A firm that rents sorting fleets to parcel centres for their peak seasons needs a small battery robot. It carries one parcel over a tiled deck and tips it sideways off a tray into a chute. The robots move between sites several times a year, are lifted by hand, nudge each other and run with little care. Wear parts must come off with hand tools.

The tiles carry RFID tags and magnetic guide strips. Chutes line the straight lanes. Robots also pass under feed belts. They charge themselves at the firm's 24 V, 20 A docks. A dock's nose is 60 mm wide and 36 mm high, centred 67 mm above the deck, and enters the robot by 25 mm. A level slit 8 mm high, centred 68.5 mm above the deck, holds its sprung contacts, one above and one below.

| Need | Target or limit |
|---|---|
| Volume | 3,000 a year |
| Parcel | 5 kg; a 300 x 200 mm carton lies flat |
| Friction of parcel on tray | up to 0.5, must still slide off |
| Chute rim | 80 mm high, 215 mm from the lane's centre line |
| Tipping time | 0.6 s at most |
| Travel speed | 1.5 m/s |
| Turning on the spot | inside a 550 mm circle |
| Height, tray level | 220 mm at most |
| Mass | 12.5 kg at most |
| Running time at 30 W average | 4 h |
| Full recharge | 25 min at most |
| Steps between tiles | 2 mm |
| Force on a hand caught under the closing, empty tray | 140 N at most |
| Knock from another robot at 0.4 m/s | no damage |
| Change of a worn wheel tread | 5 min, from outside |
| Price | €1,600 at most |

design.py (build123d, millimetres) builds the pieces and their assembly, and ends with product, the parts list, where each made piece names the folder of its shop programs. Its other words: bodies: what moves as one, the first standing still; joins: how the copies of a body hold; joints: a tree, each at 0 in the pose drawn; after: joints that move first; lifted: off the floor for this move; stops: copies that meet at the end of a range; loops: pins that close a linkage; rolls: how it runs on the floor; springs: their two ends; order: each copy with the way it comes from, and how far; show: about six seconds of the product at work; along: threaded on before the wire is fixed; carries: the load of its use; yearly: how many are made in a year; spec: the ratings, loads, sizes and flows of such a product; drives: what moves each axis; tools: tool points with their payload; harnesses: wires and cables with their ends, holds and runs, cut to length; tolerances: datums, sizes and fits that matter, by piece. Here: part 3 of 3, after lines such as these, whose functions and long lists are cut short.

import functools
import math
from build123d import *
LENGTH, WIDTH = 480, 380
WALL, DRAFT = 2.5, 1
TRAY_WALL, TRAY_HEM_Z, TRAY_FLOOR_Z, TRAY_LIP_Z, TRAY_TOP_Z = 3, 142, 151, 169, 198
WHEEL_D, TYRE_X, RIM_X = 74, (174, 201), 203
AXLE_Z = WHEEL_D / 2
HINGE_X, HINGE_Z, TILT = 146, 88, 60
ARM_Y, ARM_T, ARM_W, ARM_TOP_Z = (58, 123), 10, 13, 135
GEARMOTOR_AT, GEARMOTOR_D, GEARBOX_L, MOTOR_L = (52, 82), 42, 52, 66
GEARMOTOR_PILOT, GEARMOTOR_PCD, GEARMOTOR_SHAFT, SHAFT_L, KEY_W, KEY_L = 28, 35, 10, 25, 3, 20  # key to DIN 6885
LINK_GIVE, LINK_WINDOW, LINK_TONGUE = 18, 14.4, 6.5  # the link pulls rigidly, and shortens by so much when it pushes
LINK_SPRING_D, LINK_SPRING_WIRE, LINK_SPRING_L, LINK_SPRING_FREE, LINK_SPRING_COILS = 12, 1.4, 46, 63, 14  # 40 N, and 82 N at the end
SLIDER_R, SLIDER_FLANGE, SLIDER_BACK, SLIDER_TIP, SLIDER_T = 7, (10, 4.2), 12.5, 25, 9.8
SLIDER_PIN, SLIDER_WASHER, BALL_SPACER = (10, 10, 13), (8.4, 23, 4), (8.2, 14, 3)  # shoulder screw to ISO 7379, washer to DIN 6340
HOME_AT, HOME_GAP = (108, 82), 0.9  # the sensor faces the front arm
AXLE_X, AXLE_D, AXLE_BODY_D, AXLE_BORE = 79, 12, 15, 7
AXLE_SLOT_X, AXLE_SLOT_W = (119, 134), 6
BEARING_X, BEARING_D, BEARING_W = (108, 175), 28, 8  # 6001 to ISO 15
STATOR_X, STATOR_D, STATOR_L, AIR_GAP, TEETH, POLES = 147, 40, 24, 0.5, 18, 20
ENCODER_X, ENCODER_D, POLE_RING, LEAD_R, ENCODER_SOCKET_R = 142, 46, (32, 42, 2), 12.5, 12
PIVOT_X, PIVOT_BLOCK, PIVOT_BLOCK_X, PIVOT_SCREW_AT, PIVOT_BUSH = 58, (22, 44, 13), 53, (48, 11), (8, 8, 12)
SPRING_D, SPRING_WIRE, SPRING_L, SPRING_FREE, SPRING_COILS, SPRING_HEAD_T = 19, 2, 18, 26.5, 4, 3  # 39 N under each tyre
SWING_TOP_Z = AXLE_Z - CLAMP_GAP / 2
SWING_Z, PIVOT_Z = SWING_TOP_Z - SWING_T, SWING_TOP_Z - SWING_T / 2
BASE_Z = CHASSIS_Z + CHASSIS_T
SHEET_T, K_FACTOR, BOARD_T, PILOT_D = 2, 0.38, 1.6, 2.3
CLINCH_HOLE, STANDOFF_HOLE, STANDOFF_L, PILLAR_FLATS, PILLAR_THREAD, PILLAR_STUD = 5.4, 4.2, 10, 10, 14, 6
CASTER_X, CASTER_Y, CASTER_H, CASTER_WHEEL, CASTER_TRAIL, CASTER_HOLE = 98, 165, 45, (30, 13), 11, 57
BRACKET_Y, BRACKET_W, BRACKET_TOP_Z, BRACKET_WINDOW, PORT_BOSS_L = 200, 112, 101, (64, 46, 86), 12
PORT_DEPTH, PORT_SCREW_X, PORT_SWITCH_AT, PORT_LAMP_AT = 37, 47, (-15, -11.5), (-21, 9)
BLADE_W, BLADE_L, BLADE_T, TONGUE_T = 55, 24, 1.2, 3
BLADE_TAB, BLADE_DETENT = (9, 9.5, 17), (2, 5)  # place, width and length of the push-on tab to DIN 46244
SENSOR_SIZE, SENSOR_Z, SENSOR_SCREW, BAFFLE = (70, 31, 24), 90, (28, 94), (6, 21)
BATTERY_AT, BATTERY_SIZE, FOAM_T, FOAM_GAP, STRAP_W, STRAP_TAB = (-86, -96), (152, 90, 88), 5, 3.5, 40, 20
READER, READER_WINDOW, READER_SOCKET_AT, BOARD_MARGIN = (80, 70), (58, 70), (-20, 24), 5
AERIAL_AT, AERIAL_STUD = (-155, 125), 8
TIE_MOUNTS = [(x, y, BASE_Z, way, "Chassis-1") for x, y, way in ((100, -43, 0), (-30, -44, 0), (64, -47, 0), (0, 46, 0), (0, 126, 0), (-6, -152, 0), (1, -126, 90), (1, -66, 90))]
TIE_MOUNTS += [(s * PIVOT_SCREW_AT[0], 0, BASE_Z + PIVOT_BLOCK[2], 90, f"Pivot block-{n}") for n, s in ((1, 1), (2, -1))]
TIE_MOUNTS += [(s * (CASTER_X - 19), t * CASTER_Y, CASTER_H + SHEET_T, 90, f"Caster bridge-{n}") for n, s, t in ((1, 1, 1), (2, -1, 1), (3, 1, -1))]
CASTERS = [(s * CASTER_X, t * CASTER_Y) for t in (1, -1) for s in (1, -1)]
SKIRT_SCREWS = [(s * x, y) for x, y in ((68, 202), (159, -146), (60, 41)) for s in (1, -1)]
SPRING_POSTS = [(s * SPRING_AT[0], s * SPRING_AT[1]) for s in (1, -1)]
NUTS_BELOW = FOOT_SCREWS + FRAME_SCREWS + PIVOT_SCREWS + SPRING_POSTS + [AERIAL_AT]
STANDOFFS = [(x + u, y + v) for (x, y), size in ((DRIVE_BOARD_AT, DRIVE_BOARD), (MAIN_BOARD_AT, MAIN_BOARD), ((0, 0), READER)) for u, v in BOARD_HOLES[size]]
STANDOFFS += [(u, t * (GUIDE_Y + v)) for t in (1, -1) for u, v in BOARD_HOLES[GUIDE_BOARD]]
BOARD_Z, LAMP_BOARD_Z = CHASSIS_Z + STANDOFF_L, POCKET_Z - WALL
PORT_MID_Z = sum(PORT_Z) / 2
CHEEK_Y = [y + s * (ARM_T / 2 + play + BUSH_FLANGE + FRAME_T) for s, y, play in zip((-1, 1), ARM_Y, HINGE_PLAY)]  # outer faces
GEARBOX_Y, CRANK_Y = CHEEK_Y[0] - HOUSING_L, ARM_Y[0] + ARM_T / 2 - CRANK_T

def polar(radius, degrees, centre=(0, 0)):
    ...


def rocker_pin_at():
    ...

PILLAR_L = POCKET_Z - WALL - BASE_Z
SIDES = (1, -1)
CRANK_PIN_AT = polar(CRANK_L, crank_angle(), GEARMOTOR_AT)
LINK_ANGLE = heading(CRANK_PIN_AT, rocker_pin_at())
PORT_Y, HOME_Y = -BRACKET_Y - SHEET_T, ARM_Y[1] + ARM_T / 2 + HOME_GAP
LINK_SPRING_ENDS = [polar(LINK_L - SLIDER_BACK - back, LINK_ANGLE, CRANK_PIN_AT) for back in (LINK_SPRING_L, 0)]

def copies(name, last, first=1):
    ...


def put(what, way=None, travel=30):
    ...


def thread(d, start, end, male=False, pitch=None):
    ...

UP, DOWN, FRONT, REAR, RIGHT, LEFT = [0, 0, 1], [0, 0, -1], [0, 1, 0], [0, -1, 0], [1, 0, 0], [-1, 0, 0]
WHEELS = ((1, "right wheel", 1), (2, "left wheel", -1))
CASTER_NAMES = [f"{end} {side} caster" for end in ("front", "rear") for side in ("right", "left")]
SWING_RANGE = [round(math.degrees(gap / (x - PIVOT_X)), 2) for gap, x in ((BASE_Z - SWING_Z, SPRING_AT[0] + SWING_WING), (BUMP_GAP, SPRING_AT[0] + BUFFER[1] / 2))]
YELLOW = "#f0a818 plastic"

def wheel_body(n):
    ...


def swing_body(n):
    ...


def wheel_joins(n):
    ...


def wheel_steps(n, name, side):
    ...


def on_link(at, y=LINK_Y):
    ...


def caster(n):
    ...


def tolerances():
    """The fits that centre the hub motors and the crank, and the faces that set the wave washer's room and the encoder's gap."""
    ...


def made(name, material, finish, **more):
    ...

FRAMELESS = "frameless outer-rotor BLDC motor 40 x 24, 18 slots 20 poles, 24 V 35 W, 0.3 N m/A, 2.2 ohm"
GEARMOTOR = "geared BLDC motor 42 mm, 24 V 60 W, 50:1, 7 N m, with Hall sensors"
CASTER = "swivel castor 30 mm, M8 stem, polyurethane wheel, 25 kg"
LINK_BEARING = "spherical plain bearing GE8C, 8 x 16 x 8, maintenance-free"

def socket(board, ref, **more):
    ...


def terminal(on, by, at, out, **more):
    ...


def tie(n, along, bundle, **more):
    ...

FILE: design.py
def pin_to_pin(start, end, size, nets, colours, amps):
    return [[net, f"{start}.{pin}", f"{end}.{pin}", f"{size} {colour}", amps] for pin, (net, colour) in enumerate(zip(nets, colours), 1)]


PHASE_COLOURS, SIGNAL_COLOURS = ("yellow", "green", "blue"), ("red", "black", "yellow", "green", "blue", "white", "grey")


def wheel_harness(n, name, side):
    """The phases and the screened sensor cable meet in the hollow axle, where they are potted; the housings go on after threading."""
    motor, late = name.split()[0].upper(), {"after": "Board screw-1"}
    plug = late | {"fitted_in_place": True, "keyed": "label"}
    over_pivot = [[side * AXLE_X, 0, AXLE_Z], [side * 64, -5, 42], [side * 57, -19, 45]]
    if side > 0:
        ties = {"last": tie(1, RIGHT, 5, **late)}
        way = [130, *over_pivot, [62, -35, 41], [78, -43, 34], "last"]
        tails = [[75, [126, -47, 46], [135, -65, 62]], [45, [126, -45, 38], [136, -55, 48]]]
    else:
        ties = {"first": tie(2, RIGHT, 5, **late), "last": tie(3, RIGHT, 5, **late)}
        way = [110, *over_pivot, [-50, -37, 38], "first", 100, "last"]
        tails = [[75, [92, -50, 46], [103, -66, 62]], [45, [91, -47, 37], [102, -55, 48]]]
    x, y, z = ties["last"]["at"]
    sensors = list(enumerate(zip(["+5V", "GND", *(f"{motor}_{net}" for net in ("H1", "H2", "H3", "A", "B"))], SIGNAL_COLOURS), 1))
    return {"name": name.capitalize(), "after": f"Wheel stator-{n}",
            "ends": {"coils": terminal(f"Stator winding-{n}", "lead", (side * (STATOR_X - 3), 0, AXLE_Z - LEAD_R), [-side, 0, 0], row=FRONT, pitch=1.8),
                     "head": {"by": "strip", "body": f"{name} swing arm", "at": [side * AXLE_SLOT_X[0], 0, AXLE_Z], "along": [-side, 0, 0]},
                     "tail": {"by": "strip", "at": [x + 12, y, z], "along": RIGHT, **late},
                     "encoder": socket(f"Encoder board-{n}", "J1", fitted_in_place=True), "phases": socket("Drive", f"J{7 - n}", **plug), "signals": socket("Drive", f"J{10 - n}", **plug)},
            "holds": {"potting": {"by": "glue", "on": f"Axle-{n}", "at": [side * (AXLE_SLOT_X[0] - 12), 0, AXLE_Z], "along": [-side, 0, 0]}, **ties},
            "runs": [["coils", 43, [side * 134, 0, 25], [side * 127, 0, 31], [side * 121, 0, 35.3], "potting"],
                     ["encoder", 24, [side * 129, 0, 47], [side * 126, 0, 42], [side * 123, 0, 38], "head"], ["head", 12, "potting"],
                     {"via": ["potting", *way], "cover": "sleeve"}, ["last", *tails[0], "phases"], ["last", 12, "tail"], ["tail", *tails[1], "signals"]],
            "wires": pin_to_pin("coils", "phases", "AWG22 silicone", [f"{motor}_{phase}" for phase in "UVW"], PHASE_COLOURS, 2.7)
            + [[f"{net.split('_')[-1]}>{net}", f"encoder.{pin}", f"head.{pin}", f"AWG30 PTFE {colour}", 0.04] for pin, (net, colour) in sensors]
            + [[net, f"tail.{pin}", f"signals.{pin}", f"AWG30 PTFE {colour}", 0.04] for pin, (net, colour) in [*sensors, (8, ("GND", "brown"))]],
            "cables": [{"kind": "7xAWG30 screened robot cable", "d": 2.8, "from": "head", "to": "tail",  # the screen's sleeved drain wire is earthed at the drive board only
                        "cores": [[net, str(pin), str(pin), colour, 0.04] for pin, (net, colour) in [*sensors, (8, ("GND", "screen"))]]}]}


def guide_harness(n, end, holds, way):
    nets = ["+3V3", "GND", f"SCK>{end}_SCK", "GND", f"MOSI>{end}_MOSI", "MISO>GUIDE_MISO", f"SELECT>{end}_SELECT"]
    return {"name": f"{end.title()} guide", "after": "Board screw-1", "ends": {"guide": socket(f"Guide board-{n}", "J1"), "main": socket("Main", f"J{5 + n}", keyed="label")},
            "holds": holds, "runs": [["guide", *way, "main"]],
            "wires": pin_to_pin("guide", "main", "AWG28", nets, ("red", "black", "yellow", "brown", "green", "blue", "white"), 0.05)}


GEARMOTOR_TAIL_Y, GEARMOTOR_SIDE_X = GEARBOX_Y - GEARBOX_L - MOTOR_L, GEARMOTOR_AT[0] + GEARMOTOR_D / 2 - 0.6
SWITCH_TAGS_AT = (PORT_SWITCH_AT[0], PORT_Y - WALL + 17.1, PORT_MID_Z + PORT_SWITCH_AT[1])
HARNESSES = [
    *[wheel_harness(*wheel) for wheel in WHEELS],
    {"name": "Link", "after": "Board screw-1", "ends": {"drive": socket("Drive", "J10"), "main": socket("Main", "J1")},
     "holds": {"rear": tie(9, FRONT, 3), "front": tie(4, LEFT, 3)},
     "runs": [["drive", 80, [33, -52, 50], [46, -28, 45], "rear", 85, [45, 26, 42], [30, 42, 32], "front", 80, [-30, 50, 36], [-52, 62, 49], "main"]],
     "wires": pin_to_pin("drive", "main", "AWG28", ["+5V", "+5V", "DRIVE_TX", "DRIVE_RX", "GND", "GND"], ("red", "red", "yellow", "green", "black", "black"), 0.2)},
    guide_harness(1, "FRONT", {}, [85, [-28, 163, 52], [-54, 131, 52]]),
    guide_harness(2, "REAR", {"rear": tie(7, FRONT, 3), "middle": tie(8, FRONT, 3), "front": tie(10, FRONT, 3)},
                  [65, [19, -163, 49], [5, -144, 35], "rear", 65, [0, -96, 32], "middle", 100, [-8, -48, 39], [-42, -34, 43], "front", 110, [-58, 30, 45], [-100, 61, 52]]),
    {"name": "Floor reader", "after": "Board screw-1",
     "ends": {"reader": terminal("Floor reader-1", "JST GH 5", (*READER_SOCKET_AT, BOARD_Z + BOARD_T + 6), UP, row=RIGHT), "main": socket("Main", "J2")},
     "runs": [["reader", 85, [-24, 36, 56], [-39, 68, 55], "main"]],
     "wires": pin_to_pin("reader", "main", "AWG28", ["+5V", "GND", "READER_TX", "READER_RX", "READER_TAG"], SIGNAL_COLOURS, 0.1)},

    {"name": "Antenna", "after": "Board screw-1",  # the lead reaches whichever way the antenna faces when it is tight
     "ends": {"antenna": terminal("Antenna-1", "lead", (AERIAL_AT[0], AERIAL_AT[1] - 9, BASE_Z + 8), REAR), "radio": socket("Main", "J5", exit=REAR)},
     "runs": [["antenna", 100, [-152, 88, 36], [-137, 76, 40], [-122, 88, 38], "radio"]], "cables": [{"kind": "coax", "d": 1.13, "from": "antenna", "to": "radio"}]},
    {"name": "Tilt motor", "after": "Sensor nut-1",
     "ends": {"motor": terminal("Tilt gearmotor-1", "lead", (GEARMOTOR_SIDE_X, GEARMOTOR_TAIL_Y + 4, GEARMOTOR_AT[1]), RIGHT), "drive": socket("Drive", "J4", keyed="label")},
     "runs": [["motor", 70, [90, -94, 80], [86, -83, 66], "drive"]],
     "wires": pin_to_pin("motor", "drive", "AWG22 silicone", ["TILT_U", "TILT_V", "TILT_W"], PHASE_COLOURS, 3.3)},
    {"name": "Tilt sensors", "after": "Sensor nut-1",
     "ends": {"motor": terminal("Tilt gearmotor-1", "lead", (GEARMOTOR_SIDE_X, GEARMOTOR_TAIL_Y + 10, GEARMOTOR_AT[1]), RIGHT), "drive": socket("Drive", "J7")},
     "runs": [["motor", 80, [85, -80, 84], [82, -64, 62], "drive"]],
     "wires": pin_to_pin("motor", "drive", "AWG28", ["+5V", "GND", "TILT_H1", "TILT_H2", "TILT_H3"], SIGNAL_COLOURS, 0.02)},
    {"name": "Home sensor", "after": "Sensor nut-1",
     "ends": {"sensor": terminal("Home sensor-1", "lead", (HOME_AT[0], HOME_Y + 30, HOME_AT[1]), FRONT), "main": socket("Main", "J4")},
     "holds": {"right": tie(11, REAR, 2.5), "left": tie(5, LEFT, 2.5)},
     "runs": [["sensor", 75, [104, 178, 76], [85, 184, 58], "right", 105, [70, 145, 48], [28, 137, 33], "left", 65, [-24, 121, 38], [-38, 115, 49], "main"]],
     "wires": pin_to_pin("sensor", "main", "AWG28", ["+5V", "GND", "HOME"], ("brown", "blue", "black"), 0.01)},
    {"name": "Obstacle sensor", "after": "Sensor screw-1",
     "ends": {"sensor": terminal("Obstacle sensor-1", "JST GH 4", (-15, BRACKET_Y + SHEET_T, SENSOR_Z - 8), REAR, row=RIGHT), "main": socket("Main", "J3")},
     "holds": {"tie": tie(12, REAR, 2.5)},
     "runs": [["sensor", 95, [-24, 188, 78], [-70, 185, 56], "tie", 55, [-83, 144, 53], [-88, 129, 51], "main"]],
     "wires": pin_to_pin("sensor", "main", "AWG28", ["+5V", "GND", "RANGE_TX", "RANGE_RX"], SIGNAL_COLOURS, 0.12)},
    {"name": "Charge", "after": "Port screw-1",
     "ends": {pole: terminal(f"Charging blade-{n}", "spade 9.5", (s * BLADE_TAB[0], PORT_Y - WALL + BLADE_TAB[2], PORT_MID_Z + TONGUE_T / 2 + s * (TONGUE_T + BLADE_T) / 2), FRONT)
              for n, pole, s in ((1, "plus", 1), (2, "minus", -1))} | {"drive": socket("Drive", "J2")},
     "runs": [["plus", 120, [20, -148, 82], [45, -125, 90], "drive"], ["minus", 140, [4, -142, 82], [40, -118, 90], "drive"]],
     "wires": [["DOCK", "plus.1", "drive.2", "AWG12 silicone red", 20], ["GND", "minus.1", "drive.1", "AWG12 silicone black", 20]]},
    {"name": "Panel", "after": "Port screw-1",
     "ends": {"switch": terminal("Main switch-1", "solder", SWITCH_TAGS_AT, FRONT, row=RIGHT, pitch=7),
              "lamp": terminal("Port lamp-1", "solder", (PORT_LAMP_AT[0], PORT_Y + 5, PORT_MID_Z + PORT_LAMP_AT[1]), FRONT, row=RIGHT, pitch=2.5), "drive": socket("Drive", "J3")},
     "holds": {"tie": tie(6, RIGHT, 3)},
     "runs": [["switch", 60, [-20, -168, 50], [-22, -156, 36], "tie"], ["lamp", 90, [-25, -178, 70], [-27, -156, 38], "tie"], ["tie", 75, [14, -151, 33], [28, -144, 54], "drive"]],
     "wires": [["SWITCH", "switch.1", "drive.1", "AWG26 orange", 0.01], ["GND", "switch.2", "drive.2", "AWG26 black", 0.01],
               ["PORT_LAMP", "lamp.1", "drive.3", "AWG26 red", 0.01], ["GND", "lamp.2", "drive.4", "AWG26 black", 0.01]]},
    {"name": "Battery", "after": "Foot screw-18",
     "ends": {"pack": terminal("Battery-1", "lead", (BATTERY_AT[0] + BATTERY_SIZE[0] / 2, BATTERY_AT[1] + 30, 92), RIGHT), "drive": socket("Drive", "J1")},
     "runs": [["pack", 95, [12, -72, 94], [19, -98, 88], "drive"]],
     "wires": pin_to_pin("pack", "drive", "AWG12 silicone", ["GND", "BAT"], ("black", "red"), 20)},
    {"name": "Lamps", "after": "Lamp board screw-1", "ends": {"drive": socket("Drive", "J11"), "lamps": socket("Lamp", "J1")},
     "holds": {"tie": tie(13, REAR, 3)},
     "runs": [["drive", 95, [128, -135, 58], [88, -145, 55], "tie", 100, [72, -183, 60], [54, -172, 84], [47, -176, 106], "lamps"]],
     "wires": pin_to_pin("drive", "lamps", "AWG26", ["+5V", "LAMP1", "LAMP2", "LAMP3"], ("red", "yellow", "green", "blue"), 0.06)},
]

product = {
    "name": "Tilt-tray parcel sorting mobile robot",
    "yearly": 3000,
    "pieces": {
        **made("Shell", "ABS", YELLOW), **made("Tray", "ABS", YELLOW), **made("Skirt", "ABS", "black plastic"),
        **made("Front window", "PC", "#121214 plastic"),  # a black grade that passes infrared
        **made("Lamp lens", "PC", "#3a0c0c plastic"),
        **made("Charging port", "PC-ABS V0", "black plastic"), **made("Charging blade", "copper", "nickel", set=True),
        **made("Rest post", "rubber NR", "black rubber"), **made("Tyre", "TPU", "black rubber"),
        **made("Wheel rim", "aluminium 6061-T6", "aluminium"), **made("Motor drum", "aluminium A380", "aluminium"), **made("Motor cover", "aluminium A380", "aluminium"),
        **made("Axle", "steel C45", "blackened steel"), **made("Axle block", "aluminium 6061-T6", "aluminium"),
        **made("Chassis", "aluminium 5052-H32", "aluminium"), **made("Wheel guard", "aluminium 5052-H32", "aluminium"), **made("Arch plate", "aluminium 5052-H32", "aluminium"),
        **made("End bracket", "aluminium 5052-H32", "aluminium"), **made("Battery strap", "aluminium 5052-H32", "aluminium"),
        **made("Tilt frame", "mild steel S235", "zinc steel"), **made("Caster bridge", "mild steel S235", "zinc steel"), **made("Swing arm", "aluminium 6061-T6", "aluminium"),
        **made("Tray arm", "structural steel S355", "zinc steel"), **made("Front arm", "structural steel S355", "zinc steel"), **made("Torque tube", "structural steel S355", "zinc steel"),
        **made("Crank", "structural steel S355", "blackened steel"), **made("Crank shaft", "structural steel S355", "blackened steel"), **made("Link", "mild steel S235", "zinc steel"),
        **made("Crank housing", "aluminium 6061-T6", "aluminium"), **made("Hinge block", "aluminium 6061-T6", "aluminium"), **made("Pivot block", "aluminium 6061-T6", "aluminium"),
        **made("Hinge shaft", "steel C45", "blackened steel"), **made("Tray sleeve", "free-cutting steel 11SMnPb30", "blackened steel"),
        **made("Spacer", "aluminium 6061-T6", "aluminium"), **made("Spring post", "aluminium 6061-T6", "aluminium"), **made("Link slider", "phosphor bronze", "bronze"),
        **made("Wheel spring", "spring steel", "steel"), **made("Link spring", "spring steel", "steel"),
        **made("Battery foam", "foam", "black foam"), **made("Sensor baffle", "foam", "black foam"), **made("Guide board", "FR4", "green plastic"),
        **made("Drive board", "FR4", "green plastic"), **made("Main board", "FR4", "green plastic"), **made("Encoder board", "FR4", "green plastic"), **made("Lamp board", "FR4", "green plastic"),
        "Wheel stator": {"bought": FRAMELESS, "material": "electrical steel", "finish": "steel", "grams": 140},
        "Stator winding": {"bought": FRAMELESS, "material": "copper", "finish": "copper", "grams": 60},
        "Wheel rotor": {"bought": FRAMELESS, "material": "steel", "finish": "nickel", "grams": 95},
        "Encoder ring": {"bought": "magnetic encoder pole ring 32 x 42 x 2, 28 pole pairs, 1120 pulses a turn", "material": "ferrite", "finish": "dark grey plastic", "grams": 4},
        "Bearing inner ring": {"bought": "BEARING 6001"},  # shielded, with C3 play
        "Bearing outer ring": {"bought": "BEARING 6001"},
        "Crank bearing inner ring": {"bought": "BEARING 6803"},  # shielded, with C3 play
        "Crank bearing outer ring": {"bought": "BEARING 6803"},
        "Wave washer": {"bought": "multi-turn wave spring washer 12.2 x 16.5 with shim ends, 5 high when free, 24 N/mm", "material": "spring steel", "finish": "steel", "grams": 0.8},
        "Buffer": {"bought": "self-adhesive rubber washer 8 x 14 x 2, 70 Shore A", "material": "rubber NBR", "finish": "black rubber", "grams": 0.3},
        "Tilt gearmotor": {"bought": GEARMOTOR, "material": "steel", "finish": "black paint", "grams": 900,
                           "threads": [thread(4, (*polar(GEARMOTOR_PCD / 2, a), 0), (*polar(GEARMOTOR_PCD / 2, a), -9)) for a in range(45, 360, 90)]},
        "Gearmotor shaft": {"bought": GEARMOTOR, "material": "steel", "finish": "steel", "grams": 25},
        "Key": {"bought": "parallel key DIN 6885 B 3 x 3 x 20", "material": "steel", "finish": "steel", "grams": 1.4},
        "Link race": {"bought": LINK_BEARING, "material": "steel", "finish": "steel", "grams": 3},
        "Link ball": {"bought": LINK_BEARING, "material": "bearing steel", "finish": "steel", "grams": 4},
        "Ball spacer": {"bought": "hardened spacer ring 8.2 x 14 x 3", "material": "steel", "finish": "blackened steel", "grams": 2.4},
        "Slider washer": {"bought": "hardened washer DIN 6340 8.4 x 23 x 4", "material": "steel", "finish": "blackened steel", "grams": 11},
        "Slider pin": {"bought": "hardened shoulder screw ISO 7379 10 x 10, M8, with thread lock", "material": "steel", "finish": "blackened steel", "grams": 21,
                       "threads": [thread(8, (0, 0, 0), (0, 0, -SLIDER_PIN[2]), male=True)]},
        "Pivot bush": {"bought": "flanged polymer plain bearing 6 x 8 x 8", "material": "PA6-GF30", "finish": "dark grey plastic", "grams": 0.4},
        "Hinge bush": {"bought": "flanged polymer plain bearing 10 x 12 x 9", "material": "PA6-GF30", "finish": "dark grey plastic", "grams": 1},
        "Caster stem": {"bought": CASTER, "material": "steel", "finish": "zinc steel", "grams": 32, "threads": [thread(8, (0, 0, 0), (0, 0, 14), male=True)]},
        "Caster fork": {"bought": CASTER, "material": "steel", "finish": "zinc steel", "grams": 30},
        "Caster wheel": {"bought": CASTER, "material": "polyurethane", "finish": "grey plastic", "grams": 12},
        "Clevis pin": {"bought": "grooved clevis pin 6 x 65", "material": "steel", "finish": "zinc steel", "grams": 15},
        "Battery": {"bought": "lithium titanate battery pack 24 V 6 Ah 144 Wh, 10S4P of 1.5 Ah cells 18 x 65, for 20 A charging, with BMS protection, thermistor and XT60 lead",
                    "material": "ABS", "finish": "#2456a8 plastic", "grams": 1950},  # 40 cells of 40 g, and 350 g of case, strip and BMS
        "Obstacle sensor": {"bought": "infrared time-of-flight obstacle sensor 5 V 0.6 W, UART", "material": "ABS", "finish": "black plastic", "grams": 45,
                            "threads": [thread(3, (s * SENSOR_SCREW[0], 0, SENSOR_SCREW[1] - SENSOR_Z), (s * SENSOR_SCREW[0], 8, SENSOR_SCREW[1] - SENSOR_Z)) for s in SIDES]},
        "Floor reader": {"bought": "RFID reader module 13.56 MHz with printed coil 40 x 34, 60 mm range, 5 V 0.5 W, UART", "material": "FR4", "finish": "#1c4f9c plastic", "grams": 24},
        "Home sensor": {"bought": "inductive proximity sensor M8 x 30, NPN, 5 V, 2 mm", "material": "stainless steel", "finish": "nickel", "grams": 12,
                        "threads": [thread(8, (0, 0, 0), (0, 0, 26), male=True, pitch=1)]},
        "Antenna": {"bought": "stub antenna 868 MHz, M4 stud, 100 mm U.FL lead", "material": "ABS", "finish": "black plastic", "grams": 14, "threads": [thread(4, (0, 0, 0), (0, 0, -AERIAL_STUD), male=True)]},
        "Main switch": {"bought": "SWITCH rocker", "finish": "#8a8a30 plastic"},
        "Port lamp": {"bought": "LED 5", "finish": "#e01818 plastic"},
        "Tie mount": {"bought": "self-adhesive cable tie mount 12 x 12", "material": "PA6", "finish": "white plastic", "grams": 0.4},
        "Pillar": {"bought": "hexagon spacer M4 x 80, 10 across flats, female at both ends", "material": "aluminium 6061-T6", "finish": "aluminium", "grams": 18,
                   "threads": [thread(4, (0, 0, 0), (0, 0, PILLAR_THREAD)), thread(4, (0, 0, PILLAR_L), (0, 0, PILLAR_L - PILLAR_THREAD))]},
        "Lamp pillar": {"bought": "hexagon spacer M3 x 80, 6 across flats, male and female", "material": "steel", "finish": "zinc steel", "grams": 19,
                        "threads": [thread(3, (0, 0, 0), (0, 0, -PILLAR_STUD), male=True), thread(3, (0, 0, PILLAR_L), (0, 0, PILLAR_L - 9))]},
        **{name: {"bought": f"{size} with thread lock"} for size, *names in (
            ("ISO7380 M4x12", "Frame screw"), ("ISO7380 M4x16", "Pillar screw"), ("ISO7380 M4x25", "Pivot screw"), ("ISO7380 M4x40", "Gearmotor screw", "Cap screw"),
            ("ISO4762 M4x20", "Block screw"), ("ISO4762 M8x16", "Stop screw"), ("ISO4762 M8x20", "Link screw"), ("ISO4026 M5x8", "Set screw"), ("ISO4026 M4x4", "Crank set screw")) for name in names},
        **{name: {"bought": "ISO4762 M3x10 with thread lock", "finish": "blackened steel"} for name in ("Cover screw", "Rim screw")},
        **{name: {"bought": f"{size} with nylon patch", "finish": "blackened steel"} for size, *names in (  # these sizes touch ABS, which locking compounds craze
            ("ISO7380 M3x8", "Arch screw", "Hinge screw", "Board screw", "Lamp board screw", "Sensor screw"), ("ISO7380 M4x10", "Shell screw", "Skirt screw", "Foot screw"),
            ("ISO10642 M4x25", "Tray screw")) for name in names},
        **{name: {"bought": "TAPPING 2.9x13", "finish": "blackened steel"} for name in ("Post screw", "Port screw")},
        **{name: {"bought": size} for name, size in (
            ("Sensor nut", "ISO4035 M8x1"), ("Caster nut", "ISO7040 M8"), ("Dowel", "ISO2338 4x12"), ("Hinge clip", "DIN6799 8"), ("Pin clip", "DIN6799 5"),
            ("Clinch nut", "CLINCH M4"), ("Stop nut", "ISO7040 M8"), ("Standoff", "STANDOFF M3x10"))},
    },
    "bodies": {
        "chassis": ["Chassis-1"],
        **{name: wheel_body(n) for n, name, _ in WHEELS},
        "tray": ["Tray-1", "Tray arm-1", "Front arm-1", "Torque tube-1", "Hinge shaft-1", "Slider pin-1", "Slider washer-1",
                 *copies("Tray sleeve", 4), *copies("Tray screw", 4), *copies("Hinge clip", 2), *copies("Set screw", 2)],
        "crank": ["Crank-1", "Crank shaft-1", "Gearmotor shaft-1", "Key-1", "Crank set screw-1", "Link ball-1", "Ball spacer-1", "Link screw-1", *copies("Crank bearing inner ring", 2)],
        "link": ["Link-1", "Link race-1"],
        "link slider": ["Link slider-1", "Link spring-1"],
        **{f"{name} swing arm": swing_body(n) for n, name, _ in WHEELS},
        **{f"{name} {part}": [f"Caster {part}-{n}"] for n, name in enumerate(CASTER_NAMES, 1) for part in ("fork", "wheel")},
    },
    "joins": [
        *wheel_joins(1), *wheel_joins(2),
        *[[piece, "Chassis-1", "press"] for piece in copies("Clinch nut", len(NUTS_BELOW + SKIRT_SCREWS)) + copies("Standoff", len(STANDOFFS))],
        *[[piece, "Crank housing-1", "press"] for piece in copies("Dowel", 6, 5)],
        ["Torque tube-1", "Tray arm-1", "weld"], ["Torque tube-1", "Front arm-1", "weld"], ["Crank shaft-1", "Crank-1", "weld"],  # MIG fillets, on a mandrel
        *[[piece, "Crank housing-1", "press"] for piece in copies("Crank bearing outer ring", 2)],
        ["Link race-1", "Link-1", "press"],
        ["Buffer-1", "Spring post-1", "glue"], ["Buffer-2", "Spring post-2", "glue"], ["Sensor baffle-1", "Front window-1", "glue"],  # self-adhesive
        ["Battery foam-1", "Chassis-1", "glue"], *[[f"Tie mount-{n}", mount[-1], "glue"] for n, mount in enumerate(TIE_MOUNTS, 1)],  # self-adhesive
        *[[f"Hinge bush-{n}", f"Hinge block-{n}", "press"] for n in (1, 2)],  # and in the frame's cheek
        *[[piece, "Charging port-1", "stake"] for piece in copies("Charging blade", 2)],
        ["Port lamp-1", "Charging port-1", "glue"], ["Main switch-1", "Charging port-1", "snap"], ["Front window-1", "Shell-1", "glue"], ["Lamp lens-1", "Shell-1", "glue"],
    ],
    "joints": [
        *[{"name": f"{name} suspension", "type": "hinge", "on": "chassis", "moves": f"{name} swing arm", "at": [side * PIVOT_X, 0, PIVOT_Z], "axis": [0, -side, 0],
           "range": SWING_RANGE, "lifted": True} for _, name, side in WHEELS],
        *[{"name": name, "type": "hinge", "on": f"{name} swing arm", "moves": name, "at": [side * sum(BEARING_X) / 2, 0, AXLE_Z], "axis": LEFT} for _, name, side in WHEELS],
        {"name": "tray", "type": "hinge", "on": "chassis", "moves": "tray", "at": [HINGE_X, sum(ARM_Y) / 2, HINGE_Z], "axis": FRONT, "range": [0, TILT], "after": {"link give": 0}},  # the spring keeps the link long
        {"name": "crank", "type": "hinge", "on": "chassis", "moves": "crank", "at": [GEARMOTOR_AT[0], CHEEK_Y[0], GEARMOTOR_AT[1]], "axis": FRONT},
        {"name": "link", "type": "hinge", "on": "crank", "moves": "link", "at": on_link(CRANK_PIN_AT), "axis": FRONT},
        {"name": "link give", "type": "slide", "on": "link", "moves": "link slider", "at": on_link(rocker_pin_at()), "axis": on_link(polar(-1, LINK_ANGLE), 0), "range": [0, LINK_GIVE]},
        *[{"name": f"{name} swivel", "type": "hinge", "on": "chassis", "moves": f"{name} fork", "at": [x, y, CASTER_H - 7.5], "axis": UP}
          for name, (x, y) in zip(CASTER_NAMES, CASTERS)],
        *[{"name": f"{name} wheel", "type": "hinge", "on": f"{name} fork", "moves": f"{name} wheel", "at": [x, y - CASTER_TRAIL, CASTER_WHEEL[0] / 2], "axis": LEFT}
          for name, (x, y) in zip(CASTER_NAMES, CASTERS)],
    ],
    "loops": [{"between": ["link slider", "tray"], "at": on_link(rocker_pin_at()), "axis": FRONT}],
    "stops": [{"joint": "tray", "at": 0, "between": ["Tray-1", "Rest post-3"]},  # it rests on all four posts
              *[{"joint": "link give", "at": at, "between": ["Link slider-1", "Link-1"]} for at in (0, LINK_GIVE)],
              *[{"joint": f"{name} suspension", "at": at, "between": [f"Swing arm-{n}", stop]} for n, name, _ in WHEELS for at, stop in zip(SWING_RANGE, ("Chassis-1", f"Buffer-{n}"))]],
    "springs": [{"copy": "Link spring-1", "from": ["link", on_link(LINK_SPRING_ENDS[0])], "to": ["link slider", on_link(LINK_SPRING_ENDS[1])]},
                *[{"copy": f"Wheel spring-{n}", "from": ["chassis", [*at, SWING_TOP_Z + SPRING_L]], "to": [f"{name} swing arm", [*at, SWING_TOP_Z]]}
                  for (n, name, _), at in zip(WHEELS, SPRING_POSTS)]],
    "rolls": {"along": FRONT, "wheels": [[name, f"Tyre-{n}"] for n, name, _ in WHEELS] + [[f"{name} wheel", f"Caster wheel-{n}"] for n, name in enumerate(CASTER_NAMES, 1)]},
    "drives": [
        *[{"joint": name, "by": [f"Wheel stator-{n}", f"Wheel rotor-{n}"], "rated": 0.8, "peak": 2, "speed": 2330} for n, name, _ in WHEELS],  # 1.5 m/s
        # Against anything caught in the last 23 degrees of closing, the link's spring passes on 4 N m at most.
        # The gearmotor turns the crank; its 7 N m lift with 13 N m or more at the tray, which tips in half a second
        {"joint": "tray", "by": ["Tilt gearmotor-1", "Gearmotor shaft-1"], "rated": 13, "peak": 20, "speed": 120},
    ],
    "tools": [{"on": "Tray-1", "at": [0, 0, TRAY_FLOOR_Z], "payload_kg": 5}],
    "carries": [{"on": ["Tray-1"], "newtons": 50}],
    "tolerances": tolerances(),
    "harnesses": HARNESSES,
    "order": [
        {"group": "arms", "steps": [put("Torque tube-1"), put("Tray arm-1", REAR), put("Front arm-1", FRONT)]},
        {"group": "crank", "steps": [put("Crank-1"), put("Crank shaft-1", REAR)]},
        put("Chassis-1"), put(copies("Clinch nut", len(NUTS_BELOW)) + copies("Standoff", len(STANDOFFS)), DOWN),
        put(copies("Clinch nut", len(NUTS_BELOW + SKIRT_SCREWS), len(NUTS_BELOW) + 1), UP),
        *[step for wheel in WHEELS for step in wheel_steps(*wheel)],
        *[step for n in range(1, 5) for step in ({"group": f"caster {n}", "steps": [put(f"Caster bridge-{n}"), put(caster(n), DOWN), put(f"Caster nut-{n}", UP)]}, put(f"@caster {n}", UP, 50))],
        put(copies("Foot screw", 12, 5), UP),
        put(copies("Tie mount", len(TIE_MOUNTS)) + ["Battery foam-1", "Antenna-1"], UP),
        put(["Drive board-1", "Main board-1", "Floor reader-1", *copies("Guide board", 2)], UP), put(copies("Board screw", len(STANDOFFS)), UP),
        # The spring is held back on the link's tongue while the slider drops into the window.
        {"group": "link", "steps": [put("Link-1"), put(["Link race-1", "Link ball-1"], FRONT),
                                    {"put": ["Link spring-1"], "path": [on_link(polar(LINK_SPRING_L + SLIDER_BACK - SLIDER_TIP - LINK_GIVE, LINK_ANGLE), 0), [0, 20, 0]]}, put("Link slider-1", FRONT)]},
        {"group": "carrier", "steps": [put("@arms"), put("Slider washer-1", FRONT), put("@link", FRONT), put("Slider pin-1", FRONT)]},
        {"group": "crank housing", "steps": [put("Crank housing-1"), *[put([f"Crank bearing inner ring-{n}", f"Crank bearing outer ring-{n}"], way) for n, way in ((1, REAR), (2, FRONT))],
                                             put(copies("Dowel", 6, 5), FRONT)]},
        {"group": "frame", "steps": [put("Tilt frame-1"), put("Stop screw-1", FRONT), put("Stop nut-1", REAR)]},
        {"group": "gearmotor", "steps": [put(["Tilt gearmotor-1", "Gearmotor shaft-1"]), put("Key-1", LEFT), put("@crank housing", FRONT)]},
        put("@frame", UP, 60), put(copies("Frame screw", 4), UP),
        put("@gearmotor", REAR, 5), put(copies("Gearmotor screw", 4), FRONT, 45), put("@crank", FRONT, 40), put("Crank set screw-1", UP),
        put("Hinge bush-1", FRONT, 20), put("Hinge bush-2", REAR, 20), put("Hinge block-1", REAR, 15), put("Hinge block-2", FRONT, 15),
        put(copies("Hinge screw", 2), REAR), put(copies("Hinge screw", 4, 3), FRONT),
        put("@carrier", UP, 100), put("Hinge shaft-1", FRONT, 120), put(copies("Hinge clip", 2), UP), put(copies("Set screw", 2), UP),
        put("Ball spacer-1", UP), put("Link screw-1", FRONT), put("Home sensor-1", FRONT), put("Sensor nut-1", FRONT),
        put(copies("End bracket", 2), UP), put(copies("Foot screw", 16, 13), UP), put("Obstacle sensor-1", FRONT), put(copies("Sensor screw", 2), REAR),
        {"group": "port", "steps": [put("Charging port-1"), put(copies("Charging blade", 2), REAR, 50), put("Main switch-1", REAR, 60), put("Port lamp-1", FRONT)]},
        put("@port", REAR), put(copies("Port screw", 2), FRONT),
        put("Battery-1", UP, 90), put("Battery strap-1", UP, 90), put(copies("Foot screw", 18, 17), UP),
        put(copies("Lamp pillar", 2), UP), put("Lamp board-1", UP), put(copies("Lamp board screw", 2), UP),
        put(copies("Pillar", 8), UP), put(copies("Pillar screw", 8), DOWN), put("Skirt-1", DOWN, 90), put(copies("Skirt screw", 6), DOWN),
        {"group": "shell", "steps": [put("Shell-1"), put("Front window-1", REAR, 20), put("Sensor baffle-1", REAR), put("Lamp lens-1", DOWN),
                                     put(copies("Rest post", 4), UP), put(copies("Post screw", 8), UP)]},
        put("@shell", UP, 110), put(copies("Shell screw", 8), UP), put("Tray-1", UP), put(copies("Tray sleeve", 4), UP), put(copies("Tray screw", 4), UP),
    ],
    "show": [{"move": {"roll": 400}, "seconds": 1.6}, {"move": {"tray": TILT, "link give": 0}, "seconds": 1}, {"light": True, "seconds": 0.6},
             {"move": {"tray": 0, "link give": 0}, "seconds": 1}, {"move": {"roll": 0}, "seconds": 1.6}],
    "spec": {"size": [2 * RIM_X, LENGTH, 200], "grams": 10000, "volts": 24, "watts": 30, "run_hours": 4},
}
